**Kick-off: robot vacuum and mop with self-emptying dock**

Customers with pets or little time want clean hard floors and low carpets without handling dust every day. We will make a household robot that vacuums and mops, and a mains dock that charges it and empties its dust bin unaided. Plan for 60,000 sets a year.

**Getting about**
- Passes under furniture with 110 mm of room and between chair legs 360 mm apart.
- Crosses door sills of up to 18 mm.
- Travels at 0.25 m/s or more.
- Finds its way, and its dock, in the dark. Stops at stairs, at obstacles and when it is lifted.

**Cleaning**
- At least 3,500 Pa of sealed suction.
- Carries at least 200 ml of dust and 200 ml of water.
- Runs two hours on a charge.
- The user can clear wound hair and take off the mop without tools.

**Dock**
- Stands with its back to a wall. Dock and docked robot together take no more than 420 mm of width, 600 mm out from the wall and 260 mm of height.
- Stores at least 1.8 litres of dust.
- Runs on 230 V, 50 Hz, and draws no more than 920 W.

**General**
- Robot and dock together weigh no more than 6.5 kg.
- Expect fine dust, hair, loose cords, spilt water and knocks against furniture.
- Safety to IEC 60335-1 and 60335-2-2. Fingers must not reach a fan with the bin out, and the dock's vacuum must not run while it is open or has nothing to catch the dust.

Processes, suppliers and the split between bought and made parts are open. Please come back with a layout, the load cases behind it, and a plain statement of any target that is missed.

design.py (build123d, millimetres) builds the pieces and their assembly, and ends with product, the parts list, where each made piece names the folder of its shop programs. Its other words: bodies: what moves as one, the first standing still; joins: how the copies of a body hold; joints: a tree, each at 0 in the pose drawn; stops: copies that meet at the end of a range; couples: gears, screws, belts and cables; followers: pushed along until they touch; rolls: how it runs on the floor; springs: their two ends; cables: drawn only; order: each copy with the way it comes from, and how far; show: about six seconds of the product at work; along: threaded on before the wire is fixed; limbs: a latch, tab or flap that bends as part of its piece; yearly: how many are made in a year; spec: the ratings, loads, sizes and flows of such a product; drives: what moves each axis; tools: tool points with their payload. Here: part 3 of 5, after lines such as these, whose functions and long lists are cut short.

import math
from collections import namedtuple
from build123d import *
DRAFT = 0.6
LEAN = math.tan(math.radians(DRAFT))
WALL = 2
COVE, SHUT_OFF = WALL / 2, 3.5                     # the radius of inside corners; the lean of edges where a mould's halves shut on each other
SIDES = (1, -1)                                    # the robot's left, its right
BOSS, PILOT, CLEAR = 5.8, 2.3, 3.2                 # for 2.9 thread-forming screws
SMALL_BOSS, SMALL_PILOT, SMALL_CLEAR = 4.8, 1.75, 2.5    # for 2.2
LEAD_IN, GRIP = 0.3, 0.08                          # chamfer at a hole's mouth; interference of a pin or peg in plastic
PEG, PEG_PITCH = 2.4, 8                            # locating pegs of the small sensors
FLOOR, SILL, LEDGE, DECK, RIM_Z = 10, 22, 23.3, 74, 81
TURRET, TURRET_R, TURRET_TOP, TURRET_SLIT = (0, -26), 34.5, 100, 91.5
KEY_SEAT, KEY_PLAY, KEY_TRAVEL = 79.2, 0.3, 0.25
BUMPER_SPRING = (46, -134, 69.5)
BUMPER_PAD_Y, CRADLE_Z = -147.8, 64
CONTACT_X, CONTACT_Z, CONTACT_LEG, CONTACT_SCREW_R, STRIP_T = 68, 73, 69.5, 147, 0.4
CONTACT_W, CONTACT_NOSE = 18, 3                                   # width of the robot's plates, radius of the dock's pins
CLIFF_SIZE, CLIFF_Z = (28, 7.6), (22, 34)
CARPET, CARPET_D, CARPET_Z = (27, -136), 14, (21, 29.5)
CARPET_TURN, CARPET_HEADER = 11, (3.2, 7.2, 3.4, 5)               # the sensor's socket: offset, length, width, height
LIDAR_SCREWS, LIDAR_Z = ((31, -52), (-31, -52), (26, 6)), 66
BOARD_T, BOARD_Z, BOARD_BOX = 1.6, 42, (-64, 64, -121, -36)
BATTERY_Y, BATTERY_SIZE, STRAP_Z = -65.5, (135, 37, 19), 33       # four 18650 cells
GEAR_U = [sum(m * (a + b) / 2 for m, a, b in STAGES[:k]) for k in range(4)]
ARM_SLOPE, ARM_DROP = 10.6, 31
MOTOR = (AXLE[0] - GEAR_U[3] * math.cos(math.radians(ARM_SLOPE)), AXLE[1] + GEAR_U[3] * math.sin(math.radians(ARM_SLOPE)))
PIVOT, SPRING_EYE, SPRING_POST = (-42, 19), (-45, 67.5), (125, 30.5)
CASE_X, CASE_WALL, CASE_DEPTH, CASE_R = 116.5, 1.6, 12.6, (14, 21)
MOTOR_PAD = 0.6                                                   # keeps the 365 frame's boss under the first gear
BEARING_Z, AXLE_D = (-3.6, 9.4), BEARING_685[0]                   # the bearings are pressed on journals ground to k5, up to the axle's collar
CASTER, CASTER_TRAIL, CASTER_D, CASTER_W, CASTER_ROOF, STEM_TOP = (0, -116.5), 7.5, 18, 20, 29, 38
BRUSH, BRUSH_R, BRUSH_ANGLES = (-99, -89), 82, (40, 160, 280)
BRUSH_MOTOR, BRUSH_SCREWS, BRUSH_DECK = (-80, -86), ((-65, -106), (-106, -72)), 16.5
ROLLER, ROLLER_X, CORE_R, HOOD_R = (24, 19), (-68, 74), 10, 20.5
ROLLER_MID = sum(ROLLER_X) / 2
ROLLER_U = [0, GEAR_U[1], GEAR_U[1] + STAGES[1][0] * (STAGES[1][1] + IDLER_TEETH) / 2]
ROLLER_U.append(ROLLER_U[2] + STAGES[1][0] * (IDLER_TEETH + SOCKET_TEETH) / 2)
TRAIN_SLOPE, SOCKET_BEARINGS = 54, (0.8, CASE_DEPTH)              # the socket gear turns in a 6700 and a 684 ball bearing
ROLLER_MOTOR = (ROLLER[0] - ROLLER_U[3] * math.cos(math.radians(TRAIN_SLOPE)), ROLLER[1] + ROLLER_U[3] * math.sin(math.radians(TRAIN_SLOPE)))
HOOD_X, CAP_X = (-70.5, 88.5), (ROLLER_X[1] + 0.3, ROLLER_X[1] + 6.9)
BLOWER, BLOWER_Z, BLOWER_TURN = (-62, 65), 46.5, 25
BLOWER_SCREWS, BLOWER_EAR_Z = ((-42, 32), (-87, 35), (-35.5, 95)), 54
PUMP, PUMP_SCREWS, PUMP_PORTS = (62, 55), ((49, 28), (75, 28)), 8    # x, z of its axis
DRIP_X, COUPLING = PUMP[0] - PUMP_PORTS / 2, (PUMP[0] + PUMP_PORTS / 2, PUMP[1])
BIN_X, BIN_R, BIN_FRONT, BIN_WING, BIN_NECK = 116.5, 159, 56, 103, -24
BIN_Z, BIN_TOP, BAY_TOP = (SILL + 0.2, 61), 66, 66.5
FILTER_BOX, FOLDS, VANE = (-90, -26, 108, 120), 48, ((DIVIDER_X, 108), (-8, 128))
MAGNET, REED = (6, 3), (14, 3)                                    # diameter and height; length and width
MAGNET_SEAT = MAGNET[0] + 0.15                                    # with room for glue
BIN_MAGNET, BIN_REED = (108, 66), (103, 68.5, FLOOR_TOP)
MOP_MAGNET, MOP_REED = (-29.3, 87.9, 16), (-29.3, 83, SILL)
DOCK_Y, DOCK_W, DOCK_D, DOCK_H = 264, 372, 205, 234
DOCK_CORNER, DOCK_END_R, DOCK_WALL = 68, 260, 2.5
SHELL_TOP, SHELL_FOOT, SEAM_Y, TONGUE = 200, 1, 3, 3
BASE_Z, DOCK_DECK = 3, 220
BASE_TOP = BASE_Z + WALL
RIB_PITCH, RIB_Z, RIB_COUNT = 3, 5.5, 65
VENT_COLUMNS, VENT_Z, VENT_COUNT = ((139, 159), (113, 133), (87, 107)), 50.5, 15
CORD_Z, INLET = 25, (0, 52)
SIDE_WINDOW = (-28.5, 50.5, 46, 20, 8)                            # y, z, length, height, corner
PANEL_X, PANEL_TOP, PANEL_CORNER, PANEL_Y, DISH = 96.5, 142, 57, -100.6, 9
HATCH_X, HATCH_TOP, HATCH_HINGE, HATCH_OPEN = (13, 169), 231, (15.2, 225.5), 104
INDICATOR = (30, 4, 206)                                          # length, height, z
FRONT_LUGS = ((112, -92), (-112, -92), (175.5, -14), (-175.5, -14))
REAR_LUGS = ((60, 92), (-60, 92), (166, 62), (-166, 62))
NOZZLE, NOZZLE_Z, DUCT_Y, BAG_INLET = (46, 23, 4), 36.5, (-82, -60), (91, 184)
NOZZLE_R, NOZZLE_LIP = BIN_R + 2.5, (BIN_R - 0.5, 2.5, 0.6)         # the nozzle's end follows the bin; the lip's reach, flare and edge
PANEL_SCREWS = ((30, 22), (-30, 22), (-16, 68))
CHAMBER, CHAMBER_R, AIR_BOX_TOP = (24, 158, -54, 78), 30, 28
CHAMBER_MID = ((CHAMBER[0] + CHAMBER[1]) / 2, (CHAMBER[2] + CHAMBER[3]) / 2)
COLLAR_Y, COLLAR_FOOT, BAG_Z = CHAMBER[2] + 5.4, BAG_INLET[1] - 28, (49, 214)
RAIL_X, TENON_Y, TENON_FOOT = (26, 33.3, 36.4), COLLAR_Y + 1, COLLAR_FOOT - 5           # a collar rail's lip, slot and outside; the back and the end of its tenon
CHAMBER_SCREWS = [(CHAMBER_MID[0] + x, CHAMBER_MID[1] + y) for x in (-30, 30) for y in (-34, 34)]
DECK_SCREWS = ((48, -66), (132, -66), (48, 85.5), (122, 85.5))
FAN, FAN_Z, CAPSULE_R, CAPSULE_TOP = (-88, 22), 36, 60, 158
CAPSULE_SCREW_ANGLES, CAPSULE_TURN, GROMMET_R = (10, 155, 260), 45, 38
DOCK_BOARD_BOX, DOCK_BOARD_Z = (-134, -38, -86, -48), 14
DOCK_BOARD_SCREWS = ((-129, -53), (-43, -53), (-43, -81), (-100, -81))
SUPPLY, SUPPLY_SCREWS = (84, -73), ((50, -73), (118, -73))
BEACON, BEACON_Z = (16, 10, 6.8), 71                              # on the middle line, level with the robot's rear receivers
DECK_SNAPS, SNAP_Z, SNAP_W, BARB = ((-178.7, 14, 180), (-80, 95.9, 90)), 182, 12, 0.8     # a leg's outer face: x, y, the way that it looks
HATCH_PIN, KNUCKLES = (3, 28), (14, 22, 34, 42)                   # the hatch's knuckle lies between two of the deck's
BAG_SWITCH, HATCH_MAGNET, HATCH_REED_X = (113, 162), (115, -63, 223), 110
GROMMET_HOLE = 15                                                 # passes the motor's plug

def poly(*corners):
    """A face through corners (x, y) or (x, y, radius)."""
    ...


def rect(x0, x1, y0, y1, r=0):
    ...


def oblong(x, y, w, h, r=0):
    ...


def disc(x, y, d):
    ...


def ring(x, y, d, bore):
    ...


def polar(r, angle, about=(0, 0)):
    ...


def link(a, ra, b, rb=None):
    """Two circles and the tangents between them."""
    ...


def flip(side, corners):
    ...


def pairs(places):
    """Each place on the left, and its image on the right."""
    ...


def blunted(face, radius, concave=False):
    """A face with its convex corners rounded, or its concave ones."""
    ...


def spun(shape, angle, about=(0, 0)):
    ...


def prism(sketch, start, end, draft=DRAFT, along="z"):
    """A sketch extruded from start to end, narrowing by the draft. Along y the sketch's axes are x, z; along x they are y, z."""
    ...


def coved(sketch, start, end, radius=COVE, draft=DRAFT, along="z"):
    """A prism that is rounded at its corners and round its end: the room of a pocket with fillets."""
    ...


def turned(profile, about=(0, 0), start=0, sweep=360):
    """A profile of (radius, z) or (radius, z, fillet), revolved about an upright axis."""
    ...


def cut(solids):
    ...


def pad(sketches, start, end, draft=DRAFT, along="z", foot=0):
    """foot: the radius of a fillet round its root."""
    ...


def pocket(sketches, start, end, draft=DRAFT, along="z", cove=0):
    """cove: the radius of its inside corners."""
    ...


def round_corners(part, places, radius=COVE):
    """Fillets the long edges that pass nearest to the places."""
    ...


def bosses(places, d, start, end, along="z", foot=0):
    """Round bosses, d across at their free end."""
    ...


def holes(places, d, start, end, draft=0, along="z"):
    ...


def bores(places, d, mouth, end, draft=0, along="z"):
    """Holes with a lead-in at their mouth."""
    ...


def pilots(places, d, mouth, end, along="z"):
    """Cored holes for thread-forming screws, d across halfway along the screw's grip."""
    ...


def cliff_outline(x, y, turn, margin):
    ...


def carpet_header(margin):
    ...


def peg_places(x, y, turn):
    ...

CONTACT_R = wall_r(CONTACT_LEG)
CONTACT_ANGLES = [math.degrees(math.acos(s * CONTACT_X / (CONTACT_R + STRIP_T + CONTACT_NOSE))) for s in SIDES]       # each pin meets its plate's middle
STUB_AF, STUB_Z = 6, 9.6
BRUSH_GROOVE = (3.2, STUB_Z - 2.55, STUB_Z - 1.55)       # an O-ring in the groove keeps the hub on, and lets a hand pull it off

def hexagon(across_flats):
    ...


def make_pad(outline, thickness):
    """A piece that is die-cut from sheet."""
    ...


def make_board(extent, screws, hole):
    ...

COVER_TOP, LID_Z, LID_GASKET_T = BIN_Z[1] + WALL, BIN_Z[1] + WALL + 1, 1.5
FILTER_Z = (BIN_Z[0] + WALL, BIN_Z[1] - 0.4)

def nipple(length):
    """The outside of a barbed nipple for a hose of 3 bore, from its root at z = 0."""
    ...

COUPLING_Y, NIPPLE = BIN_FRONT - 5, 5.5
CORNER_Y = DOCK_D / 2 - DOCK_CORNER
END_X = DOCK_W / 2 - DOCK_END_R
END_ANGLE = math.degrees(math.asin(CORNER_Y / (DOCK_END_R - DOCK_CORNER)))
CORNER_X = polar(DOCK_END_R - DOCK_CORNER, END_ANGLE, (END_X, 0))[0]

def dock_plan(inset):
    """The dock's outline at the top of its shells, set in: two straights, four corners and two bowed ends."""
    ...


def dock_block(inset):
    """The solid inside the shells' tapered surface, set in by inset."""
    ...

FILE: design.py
def dock_band(outer, inner, start, end, draft=DRAFT):
    return prism(dock_plan(outer), start, end, draft) - prism(dock_plan(inner), start, end, -draft)


def taper(z):
    return (SHELL_TOP - z) * LEAN


def panel_outline(margin):
    return poly((-PANEL_X - margin, -5), (PANEL_X + margin, -5), (PANEL_X + margin, PANEL_TOP + margin, PANEL_CORNER + margin), (-PANEL_X - margin, PANEL_TOP + margin, PANEL_CORNER + margin))


def side_window_outline(margin):
    y, z, length, height, corner = SIDE_WINDOW
    return oblong(y, z, length + 2 * margin, height + 2 * margin, corner + margin)


def make_front_shell():
    with BuildPart() as part:
        add([dock_block(0) - dock_block(DOCK_WALL), dock_band(1.3, DOCK_WALL, SHELL_TOP, SHELL_TOP + TONGUE, 0)])
        pocket(rect(-190, 190, SEAM_Y - 0.1, 110), SHELL_TOP + TONGUE, SHELL_FOOT)
        pocket(panel_outline(0.15), -110, -90, 0, "y")
        for side in SIDES:
            pocket(side_window_outline(0), side * 160, side * 190, 0, "x")
        # Lugs that stand on the base
        add([prism(link((x, y), 4.5, (x * 1.1, y) if abs(x) > 150 else (x, y * 1.2)), BASE_TOP, BASE_TOP + 2.5, 0) & dock_block(1) for x, y in FRONT_LUGS])
        bosses(FRONT_LUGS, BOSS, BASE_TOP + 2.5, BASE_TOP + 9)
        pilots(FRONT_LUGS, PILOT, BASE_TOP, BASE_TOP + 9)
    return part.part


def rib_comb(radius):
    """The section of the grooves between the rear shell's ribs, at a radius of the outline."""
    teeth = [(radius - taper(z) - deep, z) for k in range(RIB_COUNT) for dz, deep in ((-1.1, -0.3), (-0.3, 0.6), (0.3, 0.6), (1.1, -0.3)) for z in [RIB_Z + k * RIB_PITCH + dz]]
    return poly(*teeth, (radius + 2, teeth[-1][1]), (radius + 2, teeth[0][1]))


def make_rear_shell():
    start = math.degrees(math.asin((SEAM_Y + 4) / DOCK_END_R))
    with BuildPart() as part:
        add([dock_block(0) - dock_block(DOCK_WALL), dock_band(1.3, DOCK_WALL, SHELL_TOP, SHELL_TOP + TONGUE, 0)])
        pocket(rect(-190, 190, -110, SEAM_Y + 0.1), SHELL_TOP + TONGUE, SHELL_FOOT, -DRAFT)
        # Cord channel across the back, and the flat behind the mains inlet (IEC 60320 C18, screws 40 apart)
        back = DOCK_D / 2 - taper(CORD_Z)
        add(prism(disc(back, CORD_Z, 12.6), -170, 170, 0, "x") & dock_block(1))
        add(prism(oblong(*INLET, 52, 26, 4), back - 1, back - 3.2, 0, "y"))
        bosses([(INLET[0] + s * 20, INLET[1]) for s in SIDES], BOSS, back - 3.2, back - 10, "y")
        pocket(oblong(*INLET, 27.4, 20, 2), back - 4, back + 2, -DRAFT, "y")
        pilots([(INLET[0] + s * 20, INLET[1]) for s in SIDES], PILOT, back - 10, back - 1.9, "y")
        # Lugs that stand on the base
        add([prism(link((x, y), BOSS / 2, (x, y + 30)), BASE_TOP, BASE_TOP + 9, 0) & dock_block(1) for x, y in REAR_LUGS])
        pilots(REAR_LUGS, PILOT, BASE_TOP, BASE_TOP + 9)
        # Ledges for the deck's snap legs
        (end_x, _, _), (back_x, back_y, _) = DECK_SNAPS
        ledges = rect(-190, end_x - 0.05, SEAM_Y + 0.4, 60), oblong(back_x, back_y + 5.05, SNAP_W + 6, 10)
        add([prism(ledge, SNAP_Z + 0.05, SNAP_Z + 2.5, 0) & dock_block(1) for ledge in ledges])
        pocket(disc(back, CORD_Z, 8), -170, 170, 0, "x")
        # Vents, and the grooves between the ribs
        vents = [prism(rect(x0, x1, z - 1.3, z + 1.3), 70, 110, 0, "y") for x0, x1 in VENT_COLUMNS for k in range(VENT_COUNT) for z in [VENT_Z + 2 * k * RIB_PITCH]]
        grooves = [turned(rib_comb(DOCK_END_R), (END_X, 0), start, END_ANGLE - start), turned(rib_comb(DOCK_CORNER), (CORNER_X, CORNER_Y), END_ANGLE, 90 - END_ANGLE)]
        cut([*vents, *grooves, *(s.mirror(Plane.YZ) for s in vents + grooves), prism(rib_comb(DOCK_D / 2), -CORNER_X, CORNER_X, 0, "x")])
    return part.part


def make_dock_rim():
    ledge, lap = DOCK_DECK - WALL, SHELL_TOP + TONGUE + 0.2
    with BuildPart() as part:
        pad(dock_plan(0), SHELL_TOP, DOCK_H, 2)
        fillet(part.edges().group_by(Axis.Z)[-1], 0.8)
        pocket(dock_plan(1.15), SHELL_TOP, lap, 0)
        pocket(dock_plan(2.6), lap, ledge, 2)
        pocket(dock_plan(5.6), ledge, DOCK_DECK, 0)
        pocket(dock_plan(3.2), DOCK_H, DOCK_DECK)
        pocket(oblong(0, INDICATOR[2], INDICATOR[0] + 0.1, INDICATOR[1] + 0.1, 0.5), -105, -98, 0, "y")
    return part.part


def chamber_outline(margin):
    x0, x1, y0, y1 = CHAMBER
    return rect(x0 - margin, x1 + margin, y0 - margin, y1 + margin, CHAMBER_R + margin)


def make_dock_deck():
    top, edge = DOCK_DECK + WALL, DOCK_DECK + WALL + 1.9
    (hinge_x, hinge_z), (inlet_x, inlet_z), front = HATCH_HINGE, BAG_INLET, CHAMBER[2] + 2.8
    (lip, slot, outside), gusset = RAIL_X, top + 4.5
    with BuildPart() as part:
        # A tray with a raised edge, and a white skirt behind the frosted rim
        pad(dock_plan(3.8), DOCK_DECK, edge)
        cut(prism(dock_plan(5), edge, top, 40))
        pad(dock_plan(5.9), DOCK_DECK, SHELL_TOP - 2)
        pocket(dock_plan(7.7), SHELL_TOP - 2, DOCK_DECK, cove=COVE)
        ribs = Sketch() + [*(rect(-150, 11.3, y - 0.7, y + 0.7) for y in (-50, 0, 50)), *(rect(x - 0.7, x + 0.7, -92, 92) for x in (-110, -50, 11.3))]
        pad(blunted(ribs.face(), 0.8, concave=True), DOCK_DECK, DOCK_DECK - 7, foot=0.7)
        pocket(oblong(0, -96, 8, 8), INDICATOR[2] + INDICATOR[1] / 2, SHELL_TOP - 2, -DRAFT)
        # Legs that snap under the rear shell's ledges, at the end that has no screws
        leg = poly((-2.4, DOCK_DECK), (0, DOCK_DECK), (0, SNAP_Z), (BARB, SNAP_Z), (BARB, SNAP_Z - 0.7), (-0.6, SNAP_Z - 6), (-1.9, SNAP_Z - 6))
        leg = prism(leg, -SNAP_W, SNAP_W, 0, "y") & prism(oblong(0, 0, 10, SNAP_W), DOCK_DECK, SNAP_Z - 6)
        add([spun(leg, way).translate((x, y, 0)) for x, y, way in DECK_SNAPS])
        # Mouth of the bag chamber, and rails that hold the bag's collar against its gasket
        pad(chamber_outline(0), top, HATCH_TOP - WALL - 1.4, foot=COVE)
        pocket(chamber_outline(-3), DOCK_DECK, HATCH_TOP, -DRAFT)
        pad([rect(*sorted((inlet_x + s * lip, inlet_x + s * outside)), front, front + 8.2) for s in SIDES], top, TENON_FOOT)
        room = prism(rect(inlet_x - slot, inlet_x + slot, front - 1, COLLAR_Y + 2, 0.8), DOCK_DECK, TENON_FOOT, -DRAFT)
        cut(room & prism(rect(inlet_x - outside, inlet_x + outside, front - 0.5, COLLAR_Y + 2), DOCK_DECK, TENON_FOOT, 0))       # the lips' faces, which seat the collar, have no draft
        pocket(poly((front + 0.2, DOCK_DECK), (COLLAR_Y + 2, DOCK_DECK), (COLLAR_Y + 3, top), (front + 0.2, top)), inlet_x - slot, inlet_x + slot, 0, "x")       # leads the collar in
        # Each rail's web runs on up the mouth's wall as a gusset, and ends below in a tenon that the chamber holds
        pad([rect(*sorted((inlet_x + s * slot, inlet_x + s * outside)), front, front + 8.2) for s in SIDES], top, gusset)
        pocket(poly((front + 8.2, top), (front + 8.2, gusset), (front + 3, gusset)), inlet_x - outside, inlet_x + outside, 0, "x")
        pocket(poly((TENON_Y, COLLAR_FOOT + 1), (TENON_Y, TENON_FOOT + 1.5), (TENON_Y - 0.8, TENON_FOOT), (front + 9, TENON_FOOT), (front + 9, COLLAR_FOOT + 1)), inlet_x - outside, inlet_x + outside, 0, "x")
        # Hinge knuckles
        post = poly((hinge_x - 2.6, top), (hinge_x + 3.6, top), (hinge_x + 3.6, hinge_z + 3.2, 3.2), (hinge_x - 2.6, hinge_z + 3.2, 2.9))
        for side in SIDES:
            for start, end in (KNUCKLES[:2], KNUCKLES[2:]):
                pad(post, side * start, side * end, 0, "y")
            holes([HATCH_HINGE], HATCH_PIN[0] - GRIP / 2, side * KNUCKLES[3], side * KNUCKLES[0], 0, "y")
        holes(DECK_SCREWS, CLEAR, DOCK_DECK, top)
    return part.part


def hatch_outline(inset):
    x0, x1 = HATCH_X
    outline = dock_plan(8.6 + inset).translate((x1 - DOCK_W / 2 + 8.6, 0, 0)) & rect(x0 + inset, 200, -110, 110)
    return outline.face().fillet_2d(34 - inset, outline.vertices().group_by(Axis.X)[0])


def finger_lift(drop):
    return Solid.make_sphere(22).translate((HATCH_X[1] + 1, 0, HATCH_TOP - 19.4 - drop))


def make_hatch():
    under, foot = HATCH_TOP - WALL, DOCK_DECK + 3.6
    hinge_x, hinge_z = HATCH_HINGE
    with BuildPart() as part:
        pad(hatch_outline(0), foot, HATCH_TOP)
        fillet(part.edges().group_by(Axis.Z)[-1], 1)
        # The finger lift: the edge arches up
        add(finger_lift(0) & prism(hatch_outline(0.3), HATCH_TOP - 1.5, HATCH_TOP + 4, 0))
        pocket(hatch_outline(1.8), foot, under, cove=0.9)
        cut(finger_lift(WALL) & prism(rect(HATCH_X[1] - 20, 200, -10, 10), foot, HATCH_TOP + 4))
        # Knuckles, with the skirt cut away for the deck's
        pocket(oblong(hinge_x, 0, 8, 2 * KNUCKLES[3] + 0.6), foot, under, 0)
        knuckle = disc(hinge_x, hinge_z, 6.6) + rect(HATCH_X[0] + 0.1, hinge_x + 3.3, hinge_z, under)
        for side in SIDES:
            pocket(poly(*[(x, side * y) for x, y in ((0, KNUCKLES[3]), (22, KNUCKLES[3]), (22, 75), (0, 88))]), foot, hinge_z + 1.9)       # the pin's way in
            pad(knuckle, side * (KNUCKLES[1] + 0.2), side * (KNUCKLES[2] - 0.2), 0, "y")
            holes([HATCH_HINGE], HATCH_PIN[0] + 0.2, side * KNUCKLES[1], side * KNUCKLES[2], 0, "y")
        bosses([HATCH_MAGNET], MAGNET[0] + 2.8, under, HATCH_MAGNET[2])
        bores([HATCH_MAGNET], MAGNET_SEAT, HATCH_MAGNET[2], HATCH_MAGNET[2] + MAGNET[1])
        holes([HATCH_MAGNET], MAGNET[0] - 1, HATCH_MAGNET[2] + MAGNET[1], under)
        pad([oblong(163.4, s * 20, 1.4, 8) for s in SIDES], under, DOCK_DECK + WALL)
        # A grid of ribs bears the 400 N of a blocked nozzle
        x0, x1, y0, y1 = CHAMBER
        field = lambda inset: rect(x0 + 6 + inset, x1 - 6 - inset, y0 + 11 + inset, y1 - 6 - inset, 21 - inset)
        bars = [bar for k in (-1.5, -0.5, 0.5, 1.5) for bar in (oblong(CHAMBER_MID[0] + k * 24, 0, 1.3, 200), oblong(CHAMBER_MID[0], CHAMBER_MID[1] + 2.5 + k * 23, 200, 1.3))]
        pad(field(0), under, under - 10, foot=0.7)
        pocket(list((field(1.4) - bars).faces()), under - 10, under, cove=0.7)
    return part.part

def panel_sheet(front, back=None):
    """The black panel's dish, carried round its arch: from front behind its face to back behind it, or to the duct."""
    curve = lambda behind: [(r + behind * 0.18 * bool(bend), -PANEL_Y - behind - DISH * deep, bend and 36 + bend * behind) for r, deep, bend in ((0, 1, 0), (18, 1, 1), (43, 0, -1), (PANEL_CORNER, 0, 0))]
    rear = curve(back)[::-1] if back else [(PANEL_CORNER, -DUCT_Y[0]), (0, -DUCT_Y[0])]
    section = poly(*curve(front), *rear)
    x, z = PANEL_X - PANEL_CORNER, PANEL_TOP - PANEL_CORNER
    half = [prism(section, SHELL_FOOT, z, 0, "y").translate((x, 0, 0)), turned(section, (x, z), 0, 90)]
    top = prism(section, -x, x, 0, "x").translate((0, z, 0))
    middle = prism(rect(-x, x, SHELL_FOOT, z), rear[-1][1], curve(front)[0][1], 0)
    return middle.fuse(top, *half, *(s.mirror(Plane.YZ) for s in half)).clean().rotate(Axis.X, 90)


CONTACT_TIP = polar(CONTACT_R + STRIP_T + CONTACT_NOSE, CONTACT_ANGLES[0])[1] - CONTACT_NOSE - DOCK_Y
CONTACT_BACK, BEACON_Y = PANEL_Y + DISH + 7, PANEL_Y + DISH + 2.2
DOCK_CONTACTS = pairs([(CONTACT_X, CONTACT_Z)])
CONTACT_CAP_SCREWS = [(x, z + s * 11) for x, z in DOCK_CONTACTS for s in SIDES]


def nozzle_outline(margin):
    return oblong(0, NOZZLE_Z, NOZZLE[0] + 2 * margin, NOZZLE[1] + 2 * margin, NOZZLE[2] + margin)


def make_panel():
    flat, nose, behind = PANEL_Y + DISH, -113, -DOCK_D / 2 + taper(SHELL_FOOT) + DOCK_WALL + 0.1
    with BuildPart() as part:
        add(panel_sheet(0, 2.2))
        # A flange behind the front shell
        pad((panel_outline(0.05) - panel_outline(-2.3)) & rect(-110, 110, BASE_TOP, 150), PANEL_Y + 1, behind, 0, "y")
        pad((panel_outline(3) - panel_outline(-2.3)) & rect(-110, 110, BASE_TOP, 150), behind, behind + 1.6, 0, "y")
        # Housings of the sprung contacts
        pad([oblong(x, z, 13.6, 14.6, 4) for x, z in DOCK_CONTACTS], flat + 1, nose, DRAFT, "y")
        bosses(DOCK_CONTACTS, 12.6, flat + 1, CONTACT_BACK, "y")
        holes(DOCK_CONTACTS, 10, CONTACT_BACK, nose + 4, DRAFT, "y")
        holes(DOCK_CONTACTS, 6.25, nose, nose + 4, 0, "y")
        # Bosses for the caps and the duct, and a frame that centres the beacon
        inside = panel_sheet(1)
        add([prism(disc(x, z, SMALL_BOSS + 0.3), PANEL_Y, CONTACT_BACK, DRAFT, "y") & inside for x, z in CONTACT_CAP_SCREWS])
        bosses(PANEL_SCREWS, BOSS, flat + 1, DUCT_Y[0], "y")
        pad(oblong(0, BEACON_Z, BEACON[0] + 2.6, BEACON[1] + 2.6, 1) - oblong(0, BEACON_Z, BEACON[0] + 0.2, BEACON[1] + 0.2), flat + 1, flat + 4, 0, "y")
        pilots(CONTACT_CAP_SCREWS, SMALL_PILOT, CONTACT_BACK, CONTACT_BACK - 6.5, "y")
        pilots(PANEL_SCREWS, PILOT, DUCT_Y[0], flat + 1.5, "y")
        pocket(nozzle_outline(0.3), flat - 1, flat + 3, 0, "y")
    return part.part


SIDE_BEACON_X = 171


def make_side_window(side):
    y, z = SIDE_WINDOW[:2]
    with BuildPart() as part:
        add((prism(side_window_outline(-0.15), side * 160, side * 190, 0, "x") & dock_block(0)) - dock_block(DOCK_WALL + 0.3))
        add((prism(side_window_outline(2), side * 160, side * 190, 0, "x") & dock_block(DOCK_WALL + 0.05)) - dock_block(DOCK_WALL + 1.25))
        add(prism(disc(y, z, 8), side * 190, side * SIDE_BEACON_X, DRAFT, "x") & dock_block(1))
        bores([(y, z)], 5.2, side * SIDE_BEACON_X, side * (SIDE_BEACON_X + 8), DRAFT, "x")
    return part.part


# ---- Dock: inside
CAPSULE_SCREWS = [polar(CAPSULE_R + 4.5, a + CAPSULE_TURN, FAN) for a in CAPSULE_SCREW_ANGLES]
CHAMBER_RIB_TOP = 150
CHAMBER_FLOOR, CHAMBER_TOP, FAN_TOP = AIR_BOX_TOP + 1.4, DOCK_DECK - 1.4, FAN_Z + 112
chamber_front = lambda z: CHAMBER[2] + (CHAMBER_TOP - z) * LEAN


def air_box_outline(inset):
    return link(FAN, 69 - inset, CHAMBER_MID, 59 - inset)


def make_dock_base():
    with BuildPart() as part:
        pad(dock_plan(taper(BASE_Z) + DOCK_WALL + 0.2) - rect(-PANEL_X - 0.3, PANEL_X + 0.3, -110, PANEL_Y + DISH + 2.4), BASE_Z, BASE_TOP, 0)
        pad(air_box_outline(2.2) - air_box_outline(3.6), BASE_TOP, BASE_TOP + 2.5, 0)       # locates the air box
        pad([rect(-30, 30, DUCT_Y[1] + 0.1, DUCT_Y[1] + 1.7), rect(-150, 150, 93, 94.4) - [oblong(x, y, 10, 10) for x, y in REAR_LUGS] - [rect(-170, -30, 0, 100), rect(120, 170, 0, 100)]], BASE_TOP, 16, foot=0.7)
        pad([rect(x - 0.7, x + 0.7, PANEL_Y + DISH + 2.5, DUCT_Y[1] + 1) for x in (-10, 10)], BASE_TOP, 11.4, foot=0.7)
        bosses([*DOCK_BOARD_SCREWS, *SUPPLY_SCREWS], BOSS, BASE_TOP, DOCK_BOARD_Z, foot=COVE)
        pilots([*DOCK_BOARD_SCREWS, *SUPPLY_SCREWS], PILOT, DOCK_BOARD_Z, BASE_TOP - 0.5)
        holes([*FRONT_LUGS, *REAR_LUGS], CLEAR, BASE_Z, BASE_TOP)
    return part.part


def grating(x, y, d):
    """A round opening with a cross of bars."""
    return (disc(x, y, d) - [oblong(x, y, d + 2, 2), oblong(x, y, 2, d + 2)]).faces()


def make_air_box():
    under = AIR_BOX_TOP - WALL
    with BuildPart() as part:
        pad(air_box_outline(0), BASE_TOP, AIR_BOX_TOP)
        pocket(air_box_outline(WALL), BASE_TOP, under, cove=COVE)
        # Ribs and bosses stand on the base, and keep the vacuum from drawing it in
        pad([oblong(x, 17 + s * 30, 68, 1.6) for x in (-96, -4) for s in SIDES], under, BASE_TOP, foot=0.8)
        bosses(CHAMBER_SCREWS, BOSS - 0.2, under, BASE_TOP, foot=COVE)
        bosses(CAPSULE_SCREWS, BOSS, under, under - 7, foot=COVE)
        pilots(CAPSULE_SCREWS, PILOT, AIR_BOX_TOP, under - 6)
        pilots(CHAMBER_SCREWS, PILOT, AIR_BOX_TOP, BASE_TOP + WALL)
        holes([CHAMBER_MID], 56, under, AIR_BOX_TOP)
        pocket(list(grating(*FAN, 46)), under, AIR_BOX_TOP, 0)
    return part.part


def make_bag_chamber():
    inside, ear = CHAMBER_FLOOR + WALL, CHAMBER_TOP - WALL
    with BuildPart() as part:
        pad(chamber_outline(0), CHAMBER_TOP, CHAMBER_FLOOR)
        pad([chamber_outline(4), *(link((x, y), 4, (x + (CHAMBER_MID[0] - x) * 0.2, y + (CHAMBER_MID[1] - y) * 0.2)) for x, y in DECK_SCREWS)], ear, CHAMBER_TOP, 0)
        pocket(chamber_outline(-2.2), CHAMBER_TOP, inside, cove=COVE)
        bosses(DECK_SCREWS, BOSS, CHAMBER_TOP, DOCK_DECK)
        bosses(DECK_SCREWS, BOSS, ear, ear - 6)
        pilots(DECK_SCREWS, PILOT, DOCK_DECK, ear - 6)
        # Floor: a grating under the motor filter, and feet for the screws, which are reached through the hatch
        pad(ring(*CHAMBER_MID, 79, 76), inside, inside + 9.5, foot=0.7)
        pocket(list(grating(*CHAMBER_MID, 56)), CHAMBER_FLOOR, inside, 0)
        bosses([*CHAMBER_SCREWS, CHAMBER_MID], BOSS + 1, CHAMBER_FLOOR, AIR_BOX_TOP)       # the middle one takes the gate
        holes(CHAMBER_SCREWS, CLEAR, AIR_BOX_TOP, inside)
        holes([BAG_INLET], 36.8, CHAMBER[2] - 1, CHAMBER[2] + 4, 0, "y")
        holes([BAG_SWITCH], 5, CHAMBER[2] - 1, CHAMBER[2] + 4, 0, "y")
        # Ribs hold the bag off the walls, so that its air can run down to the grille
        x0, x1, y0, y1 = CHAMBER
        ribs = [rib for k in (-28, 0, 28) for rib in (oblong(x0 + 3, CHAMBER_MID[1] + k, 10, 3.6), oblong(x1 - 3, CHAMBER_MID[1] + k, 10, 3.6), oblong(CHAMBER_MID[0] + k, y1 - 3, 3.6, 10))]
        add([prism(rib, inside, CHAMBER_RIB_TOP) & prism(chamber_outline(-1), CHAMBER_TOP, inside) for rib in ribs])
        # The bag's collar stands on two stops, level with the inlet; two keepers are notched for the tenons of the deck's rails
        face = chamber_front(inside) + WALL
        halves = ([(6, y0), (6, face), (flank, face, COVE), (flank, y0 + 10.6)] for flank in (1.8, 2.3))
        stop, keeper = (prism(poly(*half, *flip(-1, half)[::-1]), inside, COLLAR_FOOT) for half in halves)
        notch = poly((y0, TENON_FOOT - 1), (TENON_Y + 0.05, TENON_FOOT - 1, 0.5), (TENON_Y + 0.05, COLLAR_FOOT - 1.5), (TENON_Y + 0.85, COLLAR_FOOT), (y0, COLLAR_FOOT))
        keeper -= prism(notch, -7, 7, 0, "x")
        add([rib.translate((BAG_INLET[0] + s * x, 0, 0)) & prism(chamber_outline(-1), CHAMBER_TOP, inside) for rib, x in ((stop, 16), (keeper, RAIL_X[1] + 1.5)) for s in SIDES])
    return part.part


def make_bag_grille():
    """Carries the bag above the motor filter. Air passes its slots, and between its fins from all round the bag."""
    inside, under = CHAMBER_FLOOR + WALL, BAG_Z[0] - WALL
    fin = poly((10, under), (10, under - 5.9), (41, under - 5.9), (41.5, inside), (51, inside), (52, under))
    with BuildPart() as part:
        pad(oblong(0, 0, 112, 108, 24), under, BAG_Z[0], 0)
        add([spun(prism(fin, -2, 2, 0, "y") & prism(rect(0, 60, -0.85, 0.85), under, inside), 22.5 + k * 45) for k in range(8)])
        pocket([link(polar(near, k * 45 + a), 2.2, polar(49, k * 45 + a)) for k in range(8) for a, near in ((-12, 33), (0, 14), (12, 33))], under, BAG_Z[0], 0)
    return part.part


def make_chamber_gasket():
    return make_pad(chamber_outline(3) - chamber_outline(-2), 2)


def make_floor_gasket():
    return make_pad(ring(0, 0, 72, 58), 2)


def make_inlet_gasket():
    return make_pad(ring(0, 0, 48, 33), 4)


def make_motor_filter():
    return make_pad(disc(0, 0, 77), 8)


def duct_outline(inset):
    return link((0, NOZZLE_Z), 25 - inset, BAG_INLET, 23 - inset)


def make_duct_front():
    front, back = DUCT_Y[0], DUCT_Y[1] - WALL
    with BuildPart() as part:
        pad(duct_outline(0), front, back, DRAFT, "y")
        pad([link(at, 3.6, (at[0] * 0.6, NOZZLE_Z + (at[1] - NOZZLE_Z) * 0.6)) for at in PANEL_SCREWS], front, front + WALL, 0, "y")
        pocket(duct_outline(WALL), back, front + WALL, DRAFT, "y", cove=COVE)
        pad(nozzle_outline(0.1), front, PANEL_Y - 3, DRAFT, "y")
        pocket(nozzle_outline(-1.7), front + WALL + COVE, PANEL_Y - 3, DRAFT, "y")
        pocket(disc(0, -DOCK_Y, 2 * NOZZLE_R), 0, 60, 0)
        holes(PANEL_SCREWS, CLEAR, front, front + WALL, 0, "y")
    return part.part


def make_duct_back():
    front, back, end = DUCT_Y[1] - WALL, DUCT_Y[1], COLLAR_Y - 0.6
    with BuildPart() as part:
        pad(duct_outline(0.2), front, back, 0, "y")
        pad(duct_outline(2.1) - duct_outline(3.4), front, front - 1.5, 0, "y")       # tongue that locates the weld
        pad(disc(*BAG_INLET, 36.2), back, end, DRAFT, "y")       # through the wall and into the inlet gasket
        round_corners(part, [(BAG_INLET[0] - 18.1, back, BAG_INLET[1])])
        holes([BAG_INLET], 32.4, front, end, DRAFT, "y")
    return part.part


def nozzle_flare(root, tip):
    """The solid that widens from the nozzle's end to the bin's face; root and tip: how far it stands out round the nozzle at each."""
    (width, height, _), reach = NOZZLE, NOZZLE_LIP[0]
    steps = ((reach, tip), (NOZZLE_R, root), (NOZZLE_R + 1.2, root))
    side = [(r, NOZZLE_Z + s * (height / 2 + out)) for s in SIDES for r, out in steps[::s]]
    plan = [(s * (width / 2 + out), math.sqrt(r ** 2 - (width / 2 + out) ** 2) - DOCK_Y) for s in SIDES for r, out in steps[::s]]
    plan[2:4] = [(x, PANEL_Y + DISH) for x, _ in plan[2:4]]
    return turned(side, (0, -DOCK_Y), 70, 40) & prism(poly(*plan), 0, 60, 0)


def make_nozzle_seal():
    """A sleeve on the nozzle, and a short lip that flares outward, so that the suction presses it on the bin; it is wide enough for 3 of docking error."""
    root, (_, flare, edge) = PANEL_Y + DISH - 0.1, NOZZLE_LIP
    with BuildPart() as part:
        pad(nozzle_outline(1.1), root, PANEL_Y - 5, 0, "y")
        pocket(disc(0, -DOCK_Y, 2 * NOZZLE_R + 1), 0, 60, 0)
        add(nozzle_flare(1.2, flare))
        cut(nozzle_flare(0, flare - edge) & prism(disc(0, -DOCK_Y, 2 * NOZZLE_R), 0, 60, 0))
        pocket(nozzle_outline(-0.2), root, PANEL_Y - 5, 0, "y")
    return part.part


def make_capsule():
    r, foot = CAPSULE_R, AIR_BOX_TOP
    with BuildPart() as part:
        pad(disc(0, 0, 2 * r), foot, CAPSULE_TOP)
        fillet(part.edges().group_by(Axis.Z)[-1], 8)
        pad([link(polar(r + 4.5, a), 3.8, polar(r - 1, a)) for a in CAPSULE_SCREW_ANGLES], foot, foot + WALL, 0)
        pad(oblong(0, 105, 60.6, 56.6, 6), 44, r, DRAFT, "y")
        round_corners(part, [(30.2, 51, 105)])
        cut(turned([(0, foot), (r - 2.2, foot), (r - 2.2 - (CAPSULE_TOP - foot) * LEAN, CAPSULE_TOP - 2.2, 5.8), (0, CAPSULE_TOP - 2.2)]))
        pad(ring(0, 0, 41, 37), CAPSULE_TOP - 2.2, FAN_TOP - 6, foot=COVE)
        holes([polar(r + 4.5, a) for a in CAPSULE_SCREW_ANGLES], CLEAR, foot, foot + WALL)
        # Exhaust window, and a hole for the motor's lead
        pocket(oblong(0, 105, 56, 52, 4), r, 44, DRAFT, "y")
        holes([(0, -GROMMET_R)], GROMMET_HOLE, CAPSULE_TOP - 3, CAPSULE_TOP)
    return part.part


def make_lower_mount():
    with BuildPart() as part:
        add(turned([(26, AIR_BOX_TOP), (57.5, AIR_BOX_TOP), (57.2, FAN_Z + 10), (54.1, FAN_Z + 10), (53.9, FAN_Z), (47, FAN_Z), (46.5, AIR_BOX_TOP + 3), (28.4, AIR_BOX_TOP + 3), (27.7, FAN_Z + 1.1), (26.5, FAN_Z + 1.1)]))       # the inner ring seals
    return part.part


def make_upper_mount():
    with BuildPart() as part:
        add(turned([(13.1, FAN_TOP - 8), (18.3, FAN_TOP - 8), (18.5, CAPSULE_TOP - 1, 2), (12, CAPSULE_TOP - 1), (11.8, FAN_TOP + 3), (8, FAN_TOP + 3), (8, FAN_TOP), (12.9, FAN_TOP)]))
    return part.part


def make_exhaust_filter():
    return make_pad(oblong(0, 0, 68, 64, 3), 12)


CONTACT_STOP, CONTACT_PUSH = -109, 3       # the docked robot pushes each pin this far off its stop
CONTACT_TAIL, BULLET = CONTACT_BACK + 14.5, (14, 7)       # the tail is a 4 mm bullet; its socket's length and depth


def contact_profile():
    """From the tail (z = 0) to the round nose; the collar stops on the housing and takes the spring."""
    collar, tip = CONTACT_TAIL - CONTACT_STOP - CONTACT_PUSH, CONTACT_TAIL - CONTACT_TIP
    nose = [polar(CONTACT_NOSE, a, (0, tip - CONTACT_NOSE)) for a in (0, 22, 45, 65)]
    return [(0, 0), (1.7, 0), (2, 0.5), (2, collar - 5), (2.75, collar - 3.5), (2.75, collar - 1.5), (4.4, collar - 1.5), (4.4, collar), (CONTACT_NOSE, collar), *nose, (0, tip)]


def make_contact_pin():
    with BuildPart() as part:
        add(turned(contact_profile()))
    return part.part


def make_contact_cap():
    with BuildPart() as part:
        pad([disc(0, 0, 12.6), link((0, -11), 3, (0, 11))], 0, 1.8, 0)
        bosses([(0, 0)], 7.6, 1.8, 4)
        holes([(0, 0)], 4.3, 0, 4)
        holes([(0, s * 11) for s in SIDES], SMALL_CLEAR, 0, 1.8)
    return part.part


def make_dock_board():
    pins = [polar(s * VH.pitch * (PLUG_KINDS[kind][1] - 1) / 2, turn, polar(0.55, turn + 90, (x, y))) for kind, x, y, turn in DOCK_PLUGS.values() if PLUG_KINDS[kind][0] == VH for s in SIDES]
    with BuildPart() as part:
        add(make_board(DOCK_BOARD_BOX, DOCK_BOARD_SCREWS, CLEAR))
        holes(pins, 1.7, 0, BOARD_T)       # for the JST VH headers
    return part.part


# ---- Bought parts
def make_screw(d, length, head=None):
    """A pan-head screw with a cross recess; thread-forming and pointed unless its head's size is given."""
    across, high = head or (1.9 * d, 0.83 * d)
    point = [(d / 2 - 0.3, -length), (d / 2, 0.3 - length)] if head else [(0.1 * d, -length), (d / 2, 0.8 * d - length)]
    with BuildPart() as part:
        add(turned([(0, -length), *point, (d / 2, 0), (across / 2, 0), (across / 2, 0.55 * high), (0.33 * across, high), (0, high)]))
        pocket([oblong(0, 0, d, 0.22 * d), oblong(0, 0, 0.22 * d, d)], high, 0.45 * high, 0)
    return part.part


def make_dowel(d, length):
    with BuildPart() as part:
        pad(disc(0, 0, d), 0, length, 0)
        chamfer(part.edges().filter_by(GeomType.CIRCLE), 0.1 * d)
    return part.part


def make_o_ring(bore, cord):
    with BuildPart() as part:
        Torus((bore + cord) / 2, cord / 2)
    return part.part


def make_bearing_rings(bore, outside, width):
    """The outer ring with its balls and seals, and the inner ring."""
    land = bore + round(0.32 * (outside - bore), 1)
    return make_pad(ring(0, 0, outside, land + 0.2), width), make_pad(ring(0, 0, land, bore), width)


def make_motor_can(frame, encoder):
    """A brushed motor: its face at z = 0, its tags or its Hall board behind."""
    r, length, boss, bore = frame.d / 2, frame.length, frame.boss / 2, frame.shaft / 2 + 0.05
    with BuildPart() as part:
        add(turned([(bore, frame.boss_h), (boss, frame.boss_h), (boss, 0), (r, 0, 1), (r, -length, 0.6), (3.2, -length), (3.2, -length - 1), (bore, -length - 1),
                    (bore, 2 - length), (r - 3.2, 2 - length), (r - 3.2, -3.5), (bore, -3.5)]))
        holes([(0, s * frame.pitch / 2) for s in SIDES], frame.thread, 0, -3.4)
        pad([oblong(0, s * 6, 2.4, 0.6) for s in SIDES], -length, -length - 2.4, 0)
        if encoder:
            pad(ring(0, 0, 15, 2.4), -length - 1, -length - 2.4, 0)
            pad(oblong(0, 6, 6, 2), -length - 2.4, -length - 5, 0)
    return part.part


def make_armature(frame, encoder):
    length = frame.length
    with BuildPart() as part:
        pad(disc(0, 0, frame.shaft), frame.boss_h + 5, -length - (5 if encoder else 1.5), 0)
        pad(disc(0, 0, frame.d - 7), -3.7, 8 - length, 0)
        pad(disc(0, 0, 6), 8 - length, 2.2 - length, 0)
        if encoder:
            pad(disc(0, 0, 9), -length - 3, -length - 5, 0)
    return part.part


def make_brush_gearmotor():
    top = BRUSH_DECK + 12
    with BuildPart() as part:
        pad(link(BRUSH, 14.5, BRUSH_MOTOR, 12), BRUSH_DECK + 0.1, top, 0)
        pad([link(BRUSH_SCREWS[0], 3.3, BRUSH_MOTOR), link(BRUSH_SCREWS[1], 3.3, BRUSH)], top - WALL, top, 0)
        add(turned([(0, top), (10, top), (10, top + 24, 1), (3, top + 24), (3, top + 26), (0, top + 26)], BRUSH_MOTOR))
        holes([BRUSH], 9.1, BRUSH_DECK, top - 2)
        holes([BRUSH], 26.2, BRUSH_DECK + 3, BRUSH_DECK + 7.2)
        holes(BRUSH_SCREWS, CLEAR, top - WALL, top)
    return part.part


def make_brush_stub():
    with BuildPart() as part:
        pad(hexagon(STUB_AF), STUB_Z, 14.2, 0)
        pad(disc(0, 0, 9), 14.2, BRUSH_DECK + 9.8, 0)
        pad(disc(0, 0, 25), BRUSH_DECK + 3.1, BRUSH_DECK + 7.1, 0)
        tip = BRUSH_GROOVE[1] - 1.6
        add(turned([(0, tip), (1.6, tip), (2, tip + 0.6), (2, STUB_Z + 1), (0, STUB_Z + 1)]))
        pocket(ring(0, 0, 5, BRUSH_GROOVE[0]), *BRUSH_GROOVE[1:], 0)
    return part.part


LIDAR_MOTOR, BELT_Z, PULLEY_R = polar(41, 20, TURRET), LIDAR_Z + 2.5, (22, 4.4)


def make_lidar_base():
    with BuildPart() as part:
        pad([link(TURRET, 30, LIDAR_MOTOR, 14), *(link(at, 3.6, TURRET, 12) for at in LIDAR_SCREWS)], LIDAR_Z - WALL, LIDAR_Z, 0)
        pad(disc(*TURRET, 54), LIDAR_Z - WALL, LIDAR_Z - 7, 0)
        pad(ring(*LIDAR_MOTOR, 27.4, 24.4 - GRIP), LIDAR_Z - WALL, LIDAR_Z - 7, 0)
        holes([TURRET], 32.1, LIDAR_Z, LIDAR_Z - 4.2)
        holes([LIDAR_MOTOR], 11, LIDAR_Z, LIDAR_Z - WALL)
        holes(LIDAR_SCREWS, CLEAR, LIDAR_Z, LIDAR_Z - WALL)
    return part.part


def make_lidar_head():
    r = PULLEY_R[0]
    with BuildPart() as part:
        add(turned([(0, LIDAR_Z - 4), (16, LIDAR_Z - 4), (16, LIDAR_Z + 0.3), (r + 1, LIDAR_Z + 0.3), (r + 1, BELT_Z - 1), (r, BELT_Z - 1), (r, BELT_Z + 1), (r + 1, BELT_Z + 1), (r + 1, DECK - 1), (29.5, DECK - 1), (29.5, 96, 2), (0, 96)]))
        holes([(-11, 87), (11, 87)], 6, 24, 31, 0, "y")       # laser and camera
    return part.part


def make_lidar_motor():
    with BuildPart() as part:
        add(turned([(1.05, LIDAR_Z - WALL), (12.2, LIDAR_Z - WALL), (12.2, LIDAR_Z - 14.5, 1), (0, LIDAR_Z - 14.5), (0, LIDAR_Z - 13), (1.05, LIDAR_Z - 13)]))
    return part.part


def make_lidar_pulley():
    r = PULLEY_R[1]
    with BuildPart() as part:
        add(turned([(0, LIDAR_Z - 12.8), (1, LIDAR_Z - 12.8), (1, BELT_Z - 2), (r + 0.8, BELT_Z - 2), (r + 0.8, BELT_Z - 1), (r, BELT_Z - 1), (r, BELT_Z + 1), (r + 0.8, BELT_Z + 1), (r + 0.8, BELT_Z + 2), (0, BELT_Z + 2)]))
    return part.part


def make_lidar_belt():
    loop = lambda t: link(TURRET, PULLEY_R[0] + t, LIDAR_MOTOR, PULLEY_R[1] + t)
    return make_pad(loop(1.2) - loop(0), 1.2)


BLOWER_H, BLOWER_ROOM, BLOWER_MOUTH = 24.5, (2.1, 19.5), (-40, 22)       # the outlet's middle, before the blower is turned


def make_blower_housing():
    x, y = BLOWER_MOUTH
    outline = lambda t: spun(disc(0, 0, 69 - 2 * t) + rect(x - t, 0, y - 12 + t, y + 12 - t), BLOWER_TURN)
    ears, ear_z = [(u - BLOWER[0], v - BLOWER[1]) for u, v in BLOWER_SCREWS], BLOWER_EAR_Z - BLOWER_Z
    with BuildPart() as part:
        pad([link(at, 3.4, (0, 0), 8) for at in ears], ear_z, ear_z + WALL, 0)
        pad(outline(0), 0, BLOWER_H, 0)
        pocket(outline(1.3), *BLOWER_ROOM, 0)
        pocket(ring(0, 0, 62, 34), BLOWER_H, BLOWER_H - 3.7, 0)
        pad(disc(0, 0, 26.6), 0, -2.5, 0)
        holes([(0, 0)], 24, -2.5, 2.1)
        holes([(0, 0)], 3.1, BLOWER_H - 5, BLOWER_H - 1)
        holes(ears, CLEAR, ear_z, ear_z + WALL)
    return part.part


def impeller(d, eye, low, high):
    """Back plate, shroud and nine swept blades."""
    pad(ring(0, 0, d, eye), low, low + 1, 0)
    pad(disc(0, 0, d), high - 1, high, 0)
    pad([link(polar(eye / 2 + 1.5, k * 40), 0.5, polar(d / 2 - 1, k * 40 + 48)) for k in range(9)], low + 1, high - 1, 0)


def make_blower_impeller():
    with BuildPart() as part:
        impeller(60, 24, 2.6, 10.6)
        pad(disc(0, 0, 27), 10.6, BLOWER_H - 5.2, 0)
        pad(disc(0, 0, 3), BLOWER_H - 5.2, BLOWER_H - 1.2, 0)
    return part.part


def make_dock_motor():
    with BuildPart() as part:
        add(turned([(18, 0), (54, 0, 4), (54, 34), (36, 36), (36, 92), (13, 100), (13, 112), (0, 112), (0, 110), (4.05, 110), (4.05, 98), (12, 97), (21, 80), (21, 34), (52.8, 32), (52.8, 1.2, 3), (18, 1.2)]))
        pad(oblong(0, 0, 96, 13), 82, 95, 0)       # brush holders
        holes([(0, 0)], 26, 80, 97)
        holes([polar(27, a) for a in range(30, 360, 60)], 10, 30, 100)       # the air cools the windings
    return part.part


def make_dock_rotor():
    with BuildPart() as part:
        impeller(98, 36, 2, 14)
        add(turned([(0, 14), (4, 14), (4, 38), (20.4, 38), (20.4, 76), (12, 79), (12, 96.8), (4, 96.8), (4, 109.8), (0, 109.8)]))
    return part.part


def make_battery():
    length, width, height = BATTERY_SIZE
    with BuildPart() as part:
        pad(oblong(0, height / 2, width, height, 9), -length / 2, length / 2, 0, "x")
    return part.part


PUMP_END, HOSE_Y, FOOT_VALVE = 36, 50.5, (BIN_FRONT + 19, BIN_Z[0] + WALL + 9.5)


def make_pump():
    x, z = PUMP
    with BuildPart() as part:
        pad(disc(x, z, 12), PUMP_END - 32, PUMP_END - 16, 0, "y")
        pad(oblong(x, z, 15, 15, 3), PUMP_END - 16, PUMP_END, 0, "y")
        pad(link(PUMP_SCREWS[0], 2.8, PUMP_SCREWS[1]), z - 1, z + 0.6, 0)
        add([place(port, PUMP_END, z, BACK) * turned([(0, 0), *nipple(NIPPLE), (0, NIPPLE)]) for port in (DRIP_X, COUPLING[0])])
        holes([(DRIP_X, z), COUPLING], 1.8, PUMP_END - 3, PUMP_END + NIPPLE, 0, "y")
        pocket(oblong(x, z, 11, 4), PUMP_END - 6, PUMP_END - 2, 0, "y")       # the chamber under its diaphragm
        holes(PUMP_SCREWS, SMALL_CLEAR, z - 1, z + 0.6)
    return part.part


def make_foot_valve():
    """A check valve that keeps the tank from draining, in the robot or out of it."""
    with BuildPart() as part:
        add(turned([(0.9, -8), (2.5, -8), (3.5, -6), (3.5, 0), *nipple(NIPPLE), (0.9, NIPPLE)]))
    return part.part


def make_hose(x, *corners):
    """A 5 x 3 silicone hose through corners (y, z)."""
    points = [Vector(x, *corner) for corner in corners]
    with BuildPart() as part:
        with BuildLine() as path:
            FilletPolyline(*points, radius=8) if len(points) > 2 else Line(*points)
        with BuildSketch(Plane(points[0], z_dir=points[1] - points[0])):
            Circle(2.5)
            Circle(1.5, mode=Mode.SUBTRACT)
        sweep(path=path.line)
    return part.part


def make_drip_hose():
    return make_hose(DRIP_X, (PUMP_END + 0.5, PUMP[1]), (HOSE_Y, PUMP[1]), (HOSE_Y, 16), (85, 16))


def make_inlet_hose():
    return make_hose(COUPLING[0], (PUMP_END + 0.5, PUMP[1]), (COUPLING_Y - 0.5, PUMP[1]))


def make_dip_hose():
    return make_hose(COUPLING[0], (BIN_FRONT + 6, PUMP[1]), (FOOT_VALVE[0], PUMP[1]), (FOOT_VALVE[0], FOOT_VALVE[1] + 0.5))


def make_filter():
    x0, x1, y0, y1 = FILTER_BOX
    low, high = FILTER_Z
    fold = lambda shift: [(x0 + 1.5 + k * (x1 - x0 - 3) / FOLDS, (y0 + 0.3 if k % 2 else y1 - 2.3) + shift) for k in range(FOLDS + 1)]
    with BuildPart() as part:
        add(coved(rect(*FILTER_BOX), high, low))
        pocket(rect(x0 + 3.5, x1 - 3.5, low + 3.2, high - 3.2), y0, y1, 0, "y")
        pad(poly(*fold(0), *fold(2)[::-1]), low + 1, high - 1, 0)
        pad(oblong((x0 + x1) / 2, (y0 + y1) / 2, 20, 2), high, LID_Z - 0.2, 0)       # a grip, which the lid holds down
    return part.part


def make_cliff_sensor():
    low, top = CLIFF_Z
    with BuildPart() as part:
        pad(cliff_outline(0, 0, 0, 0), low - 1, top, 0)
        pad(cliff_outline(0, 0, 0, 0.9), top, top + 1.6, 0)
        pad(poly((-4.5, low - 0.05), (-3.7, low - 1), (3.7, low - 1), (4.5, low - 0.05)), -4, 4, 0, "x")       # barbs
    return part.part


def make_carpet_sensor():
    with BuildPart() as part:
        add(turned([(0, CARPET_Z[0]), (CARPET_D / 2 + 0.05, CARPET_Z[0], 0.8), (CARPET_D / 2 - 0.05, CARPET_Z[1]), (0, CARPET_Z[1])]))
        pad(carpet_header(0), CARPET_Z[1], CARPET_Z[1] + CARPET_HEADER[3], 0)       # its lead is plugged in from above
    return part.part


def make_slot_switch():
    """An optical switch that stands on z = 0 and is open toward -y; its beam crosses the slot 4.5 up."""
    with BuildPart() as part:
        pad(rect(-6, 6, -1.8, 4.4) - rect(-2, 2, -2, 3.1), 0, 6, 0)
        pad([disc(*p, PEG) for p in peg_places(0, 0, 0)], 0, -1.3, 0)
    return part.part


def make_receiver():
    """An infrared receiver that hangs from z = 0 and looks toward -y."""
    with BuildPart() as part:
        pad(oblong(0, 0, 12, 4.6, 1), 0, -6.5, 0)
        pad(disc(0, -3.5, 3.6), -2, -3.2, 0, "y")
        pad([disc(*p, PEG) for p in peg_places(0, 0, 0)], 0, 2, 0)
    return part.part


def make_speaker():
    with BuildPart() as part:
        add(turned([(0, -4), (6, -4), (8, 0), (10.5, 0), (10.5, 2), (9, 2), (3, 0.4), (0, 1)]))
    return part.part


# Series of plugs: pitch, the header's length beyond its end pins, its width and height, and the height with the plug in it
Series = namedtuple("Series", "pitch ends width header height")
PH, XH, ZH, VH = Series(2, 3.9, 4.5, 6, 8), Series(2.5, 4.9, 5.75, 7, 9.8), Series(1.5, 3, 3.5, 4.5, 5.6), Series(3.96, 3.9, 8.5, 3.2, 16.5)       # JST
PICOBLADE = Series(1.25, 3, 3.2, 4.2, 5.3)       # Molex
PLUG_KINDS = {
    "Two-way": (PH, 2), "Three-way": (PH, 3), "Four-way": (PH, 4), "Five-way": (PH, 5), "Six-way": (PH, 6),
    "Charge": (XH, 2), "Blower": (XH, 4), "Battery": (XH, 5), "Small": (ZH, 2), "Speaker": (PICOBLADE, 2), "Mains": (VH, 5), "Motor": (VH, 4), "Feed": (VH, 3),
}

def make_plug(kind):
    """A header with its keyed plug in it."""
    (pitch, ends, width, header, height), ways = PLUG_KINDS[kind]
    length = pitch * (ways - 1) + ends
    with BuildPart() as part:
        pad(oblong(0, 0, length, width), 0, header, 0)
        pad([oblong(0, 0, length - 0.7, width - 1.3), oblong(0, 0.45 - width / 2, 1.4, 0.8)], header, height, 0)
    return part.part


def make_mains_plug(kind):
    """A JST VH header, 3.96 mm pitch with only its end pins, and its latched plug. Each kind has its own length, so that no plug meets both pins of another's header."""
    length = VH.pitch * (PLUG_KINDS[kind][1] - 1) + VH.ends
    with BuildPart() as part:
        pad(oblong(0, 0, length, VH.width), 0, VH.header, 0)
        pad([oblong(0, 0, length, 6), oblong(0, 3.6, 5, 1.4)], VH.header, VH.height, 0)
    return part.part


def make_key_switch():
    return make_pad(oblong(0, 0, 6, 6) - disc(0, 0, 3.6), 3.6)


def make_key_plunger():
    with BuildPart() as part:
        pad(disc(0, 0, 3.5), KEY_TRAVEL, 5, 0)
    return part.part


def make_led():
    with BuildPart() as part:
        add(turned([(0, 0), (2.9, 0), (2.9, 1), (2.5, 1), (2.5, 8.6, 2.4), (0, 8.6)]))
        pad(oblong(0, 0, 3, 0.5), 0, -4, 0)
    return part.part


def make_beacon():
    """Two coded infrared emitters with a wall between them: their beams meet on the dock's middle line. They shine along +z."""
    width, height, depth = BEACON
    with BuildPart() as part:
        pad(oblong(0, 0, width, height, 0.5), 0, depth, 0)
        pocket([oblong(s * 3.6, 0, 6.6, height - 2.4) for s in SIDES], depth, 1.4, 0)
        pad([oblong(s * 1.3, 0, 1.2, 2) for s in SIDES], 1.4, 2.2, 0)
    return part.part


def make_magnet():
    with BuildPart() as part:
        pad(disc(0, 0, MAGNET[0]), 0, MAGNET[1], 0)
        chamfer(part.edges().filter_by(GeomType.CIRCLE), 0.15)
    return part.part


def make_reed():
    return make_pad(oblong(0, 0, *REED, 0.5), REED[1])


def make_bag_switch():
    """A sealed microswitch: its face lies on z = 0, and its neck goes through the chamber's wall."""
    with BuildPart() as part:
        pad(oblong(0, 0, 5.3, 13, 0.5), 0, -6, 0)
        pad(disc(0, 0, 4.9), 0, 2.4, 0)
        holes([(0, 0)], 3.1, 2.4, -3)
    return part.part


def make_bag_plunger():
    """The bag's collar holds it 1 in."""
    reach = COLLAR_Y - chamber_front(BAG_SWITCH[1])
    with BuildPart() as part:
        add(turned([(0, -2), (1.5, -2), (1.5, reach, 1.4), (0, reach)]))
    return part.part


def make_bullet_socket():
    with BuildPart() as part:
        add(turned([(2.1, 0), (3, 0), (3, BULLET[0] - 4), (2, BULLET[0]), (0, BULLET[0]), (0, BULLET[1]), (1.97, BULLET[1]), (1.97, 0.4)]))
    return part.part


def make_indicator():
    return make_pad(oblong(0, 0, INDICATOR[0], INDICATOR[1], 0.5), 4)


def make_foot():
    with BuildPart() as part:
        add(turned([(0, 0), (5, 0), (4.2, -3), (0, -3)]))
    return part.part


def make_grommet():
    """Slit along one side, so that it goes round the lead."""
    r = GROMMET_HOLE / 2
    with BuildPart() as part:
        add(turned([(2.25, 1.5), (r + 1.5, 1.5, 0.6), (r + 1.5, 0), (r + 0.1, 0), (r + 0.1, -2.2), (r + 0.8, -2.2), (r - 0.2, -3.8), (2.25, -3.8)], start=1, sweep=358))
    return part.part


def make_supply():
    with BuildPart() as part:
        pad(link(SUPPLY_SCREWS[0], 5, SUPPLY_SCREWS[1]), 0, WALL, 0)
        pad(oblong(*SUPPLY, 53, 27, 2), 0, 24, 0)
        holes(SUPPLY_SCREWS, CLEAR, 0, WALL)
    return part.part


def make_inlet():
    """IEC 60320 C18; its flange lies on z = 0 and its mouth faces +z."""
    with BuildPart() as part:
        pad(link((-20, 0), 5, (20, 0)), 0, -WALL, 0)
        pad(oblong(0, 0, 27, 19.6, 2), 8.6, -14, 0)
        pocket(poly((-12.2, -8.2, 1), (12.2, -8.2, 1), (12.2, 3), (7, 8.2), (-7, 8.2), (-12.2, 3)), 8.6, -8, 0)
        pad([oblong(s * 7, -2, 2, 4) for s in SIDES], 6, -20, 0)
        holes([(s * 20, 0) for s in SIDES], CLEAR, 0, -WALL)
    return part.part


def make_bag():
    outline = lambda t: oblong(CHAMBER_MID[0], CHAMBER_MID[1] + 1, 115 - 2 * t, 112 - 2 * t, 24 - t)
    with BuildPart() as part:
        pad(outline(0), *BAG_Z, 0)
        fillet(part.edges().group_by(Axis.Z)[-1], 6)
        pad(disc(*BAG_INLET, 40), COLLAR_Y, COLLAR_Y + 7, 0, "y")
        pad(oblong(BAG_INLET[0], COLLAR_FOOT + 32, 65, 64, 4), COLLAR_Y, COLLAR_Y + 2, 0, "y")
        pocket(poly((COLLAR_Y, COLLAR_FOOT), (COLLAR_Y + 1.2, COLLAR_FOOT), (COLLAR_Y, COLLAR_FOOT + 3.3)), *CHAMBER[:2], 0, "x")       # the collar's bevel rides over gasket and plunger
        room = prism(outline(0.5), BAG_Z[0] + 0.5, BAG_Z[1] - 0.5, 0)
        cut(room.fillet(5.5, room.edges().group_by(Axis.Z)[-1]))
        holes([BAG_INLET], 33, COLLAR_Y, COLLAR_Y + 8, 0, "y")
    return part.part


# ---- Places
UP, DOWN, LEFT, RIGHT, AHEAD, BACK = (0, 0, 1), (0, 0, -1), (1, 0, 0), (-1, 0, 0), (0, -1, 0), (0, 1, 0)
DOCK = Location((0, DOCK_Y))


def place(x, y, z, way=UP, turn=0):
    """A piece's place: its z points the given way."""
    return Location(Plane((x, y, z), x_dir=BACK if abs(way[0]) > 0.9 else LEFT, z_dir=way)) * Rot(0, 0, turn)


def between(start, end):
    return Location(Plane(start, z_dir=Vector(end) - Vector(start)))


def point(location):
    return [round(v, 3) for v in location.position]


ARMS = [Location(Plane((s * CASE_X, *MOTOR), x_dir=(0, *polar(1, -ARM_SLOPE)), z_dir=(s, 0, 0))) for s in SIDES]
TRAIN = Location(Plane((HOOD_X[0], *ROLLER_MOTOR), x_dir=(0, *polar(1, -TRAIN_SLOPE)), z_dir=RIGHT))
GEARCASES = [*ARMS, TRAIN]
AXLES = [arm * Pos(GEAR_U[3], 0) for arm in ARMS]
BEARINGS = [*(at * Pos(0, 0, z) for at in AXLES for z in BEARING_Z), place(CAP_X[0], *ROLLER, LEFT)]
ROLLER_AXIS, SOCKET_AXIS = place(ROLLER_MID, *ROLLER, LEFT), TRAIN * Pos(ROLLER_U[3], 0)
BLOWER_AXIS = Location((*BLOWER, BLOWER_Z))
CAPSULE = DOCK * place(*FAN, 0, UP, CAPSULE_TURN)
INLET_SEAT = DOCK * place(INLET[0], DOCK_D / 2 - taper(CORD_Z) - 10, INLET[1], BACK, 180)
BAG_SWITCH_SEAT = DOCK * place(BAG_SWITCH[0], chamber_front(BAG_SWITCH[1]), BAG_SWITCH[1], BACK) * Rot(DRAFT, 0, 0)
HATCH_REED = (HATCH_REED_X, CHAMBER[2] - REED[1] / 2, CHAMBER_TOP - WALL - REED[1])
MAGNETS = [place(*BIN_MAGNET, BIN_Z[0]), place(*MOP_MAGNET), DOCK * place(*HATCH_MAGNET)]
REEDS = [place(*BIN_REED), place(*MOP_REED, UP, 90), DOCK * place(*HATCH_REED)]
INDICATOR_BACK = 4.2 - DOCK_D / 2
CASTER_AXLE = (CASTER[1] + CASTER_TRAIL, CASTER_D / 2)
ROLLER_MOTOR_SEAT = TRAIN * Pos(0, 0, -MOTOR_PAD)

# Springs: outside diameter, wire, and the two ends of each copy
ARM_SPRING = (8, 0.7, [((s * (CASE_X + 1.5), SPRING_EYE[0] + 3.6, SPRING_EYE[1]), (s * SPRING_POST[0], SPRING_POST[1] - 0.3, SPRING_EYE[1])) for s in SIDES])
BUMPER_COIL = (6.5, 0.45, [((x, y, z), (x, BUMPER_PAD_Y, z)) for x, y, z in pairs([BUMPER_SPRING])])
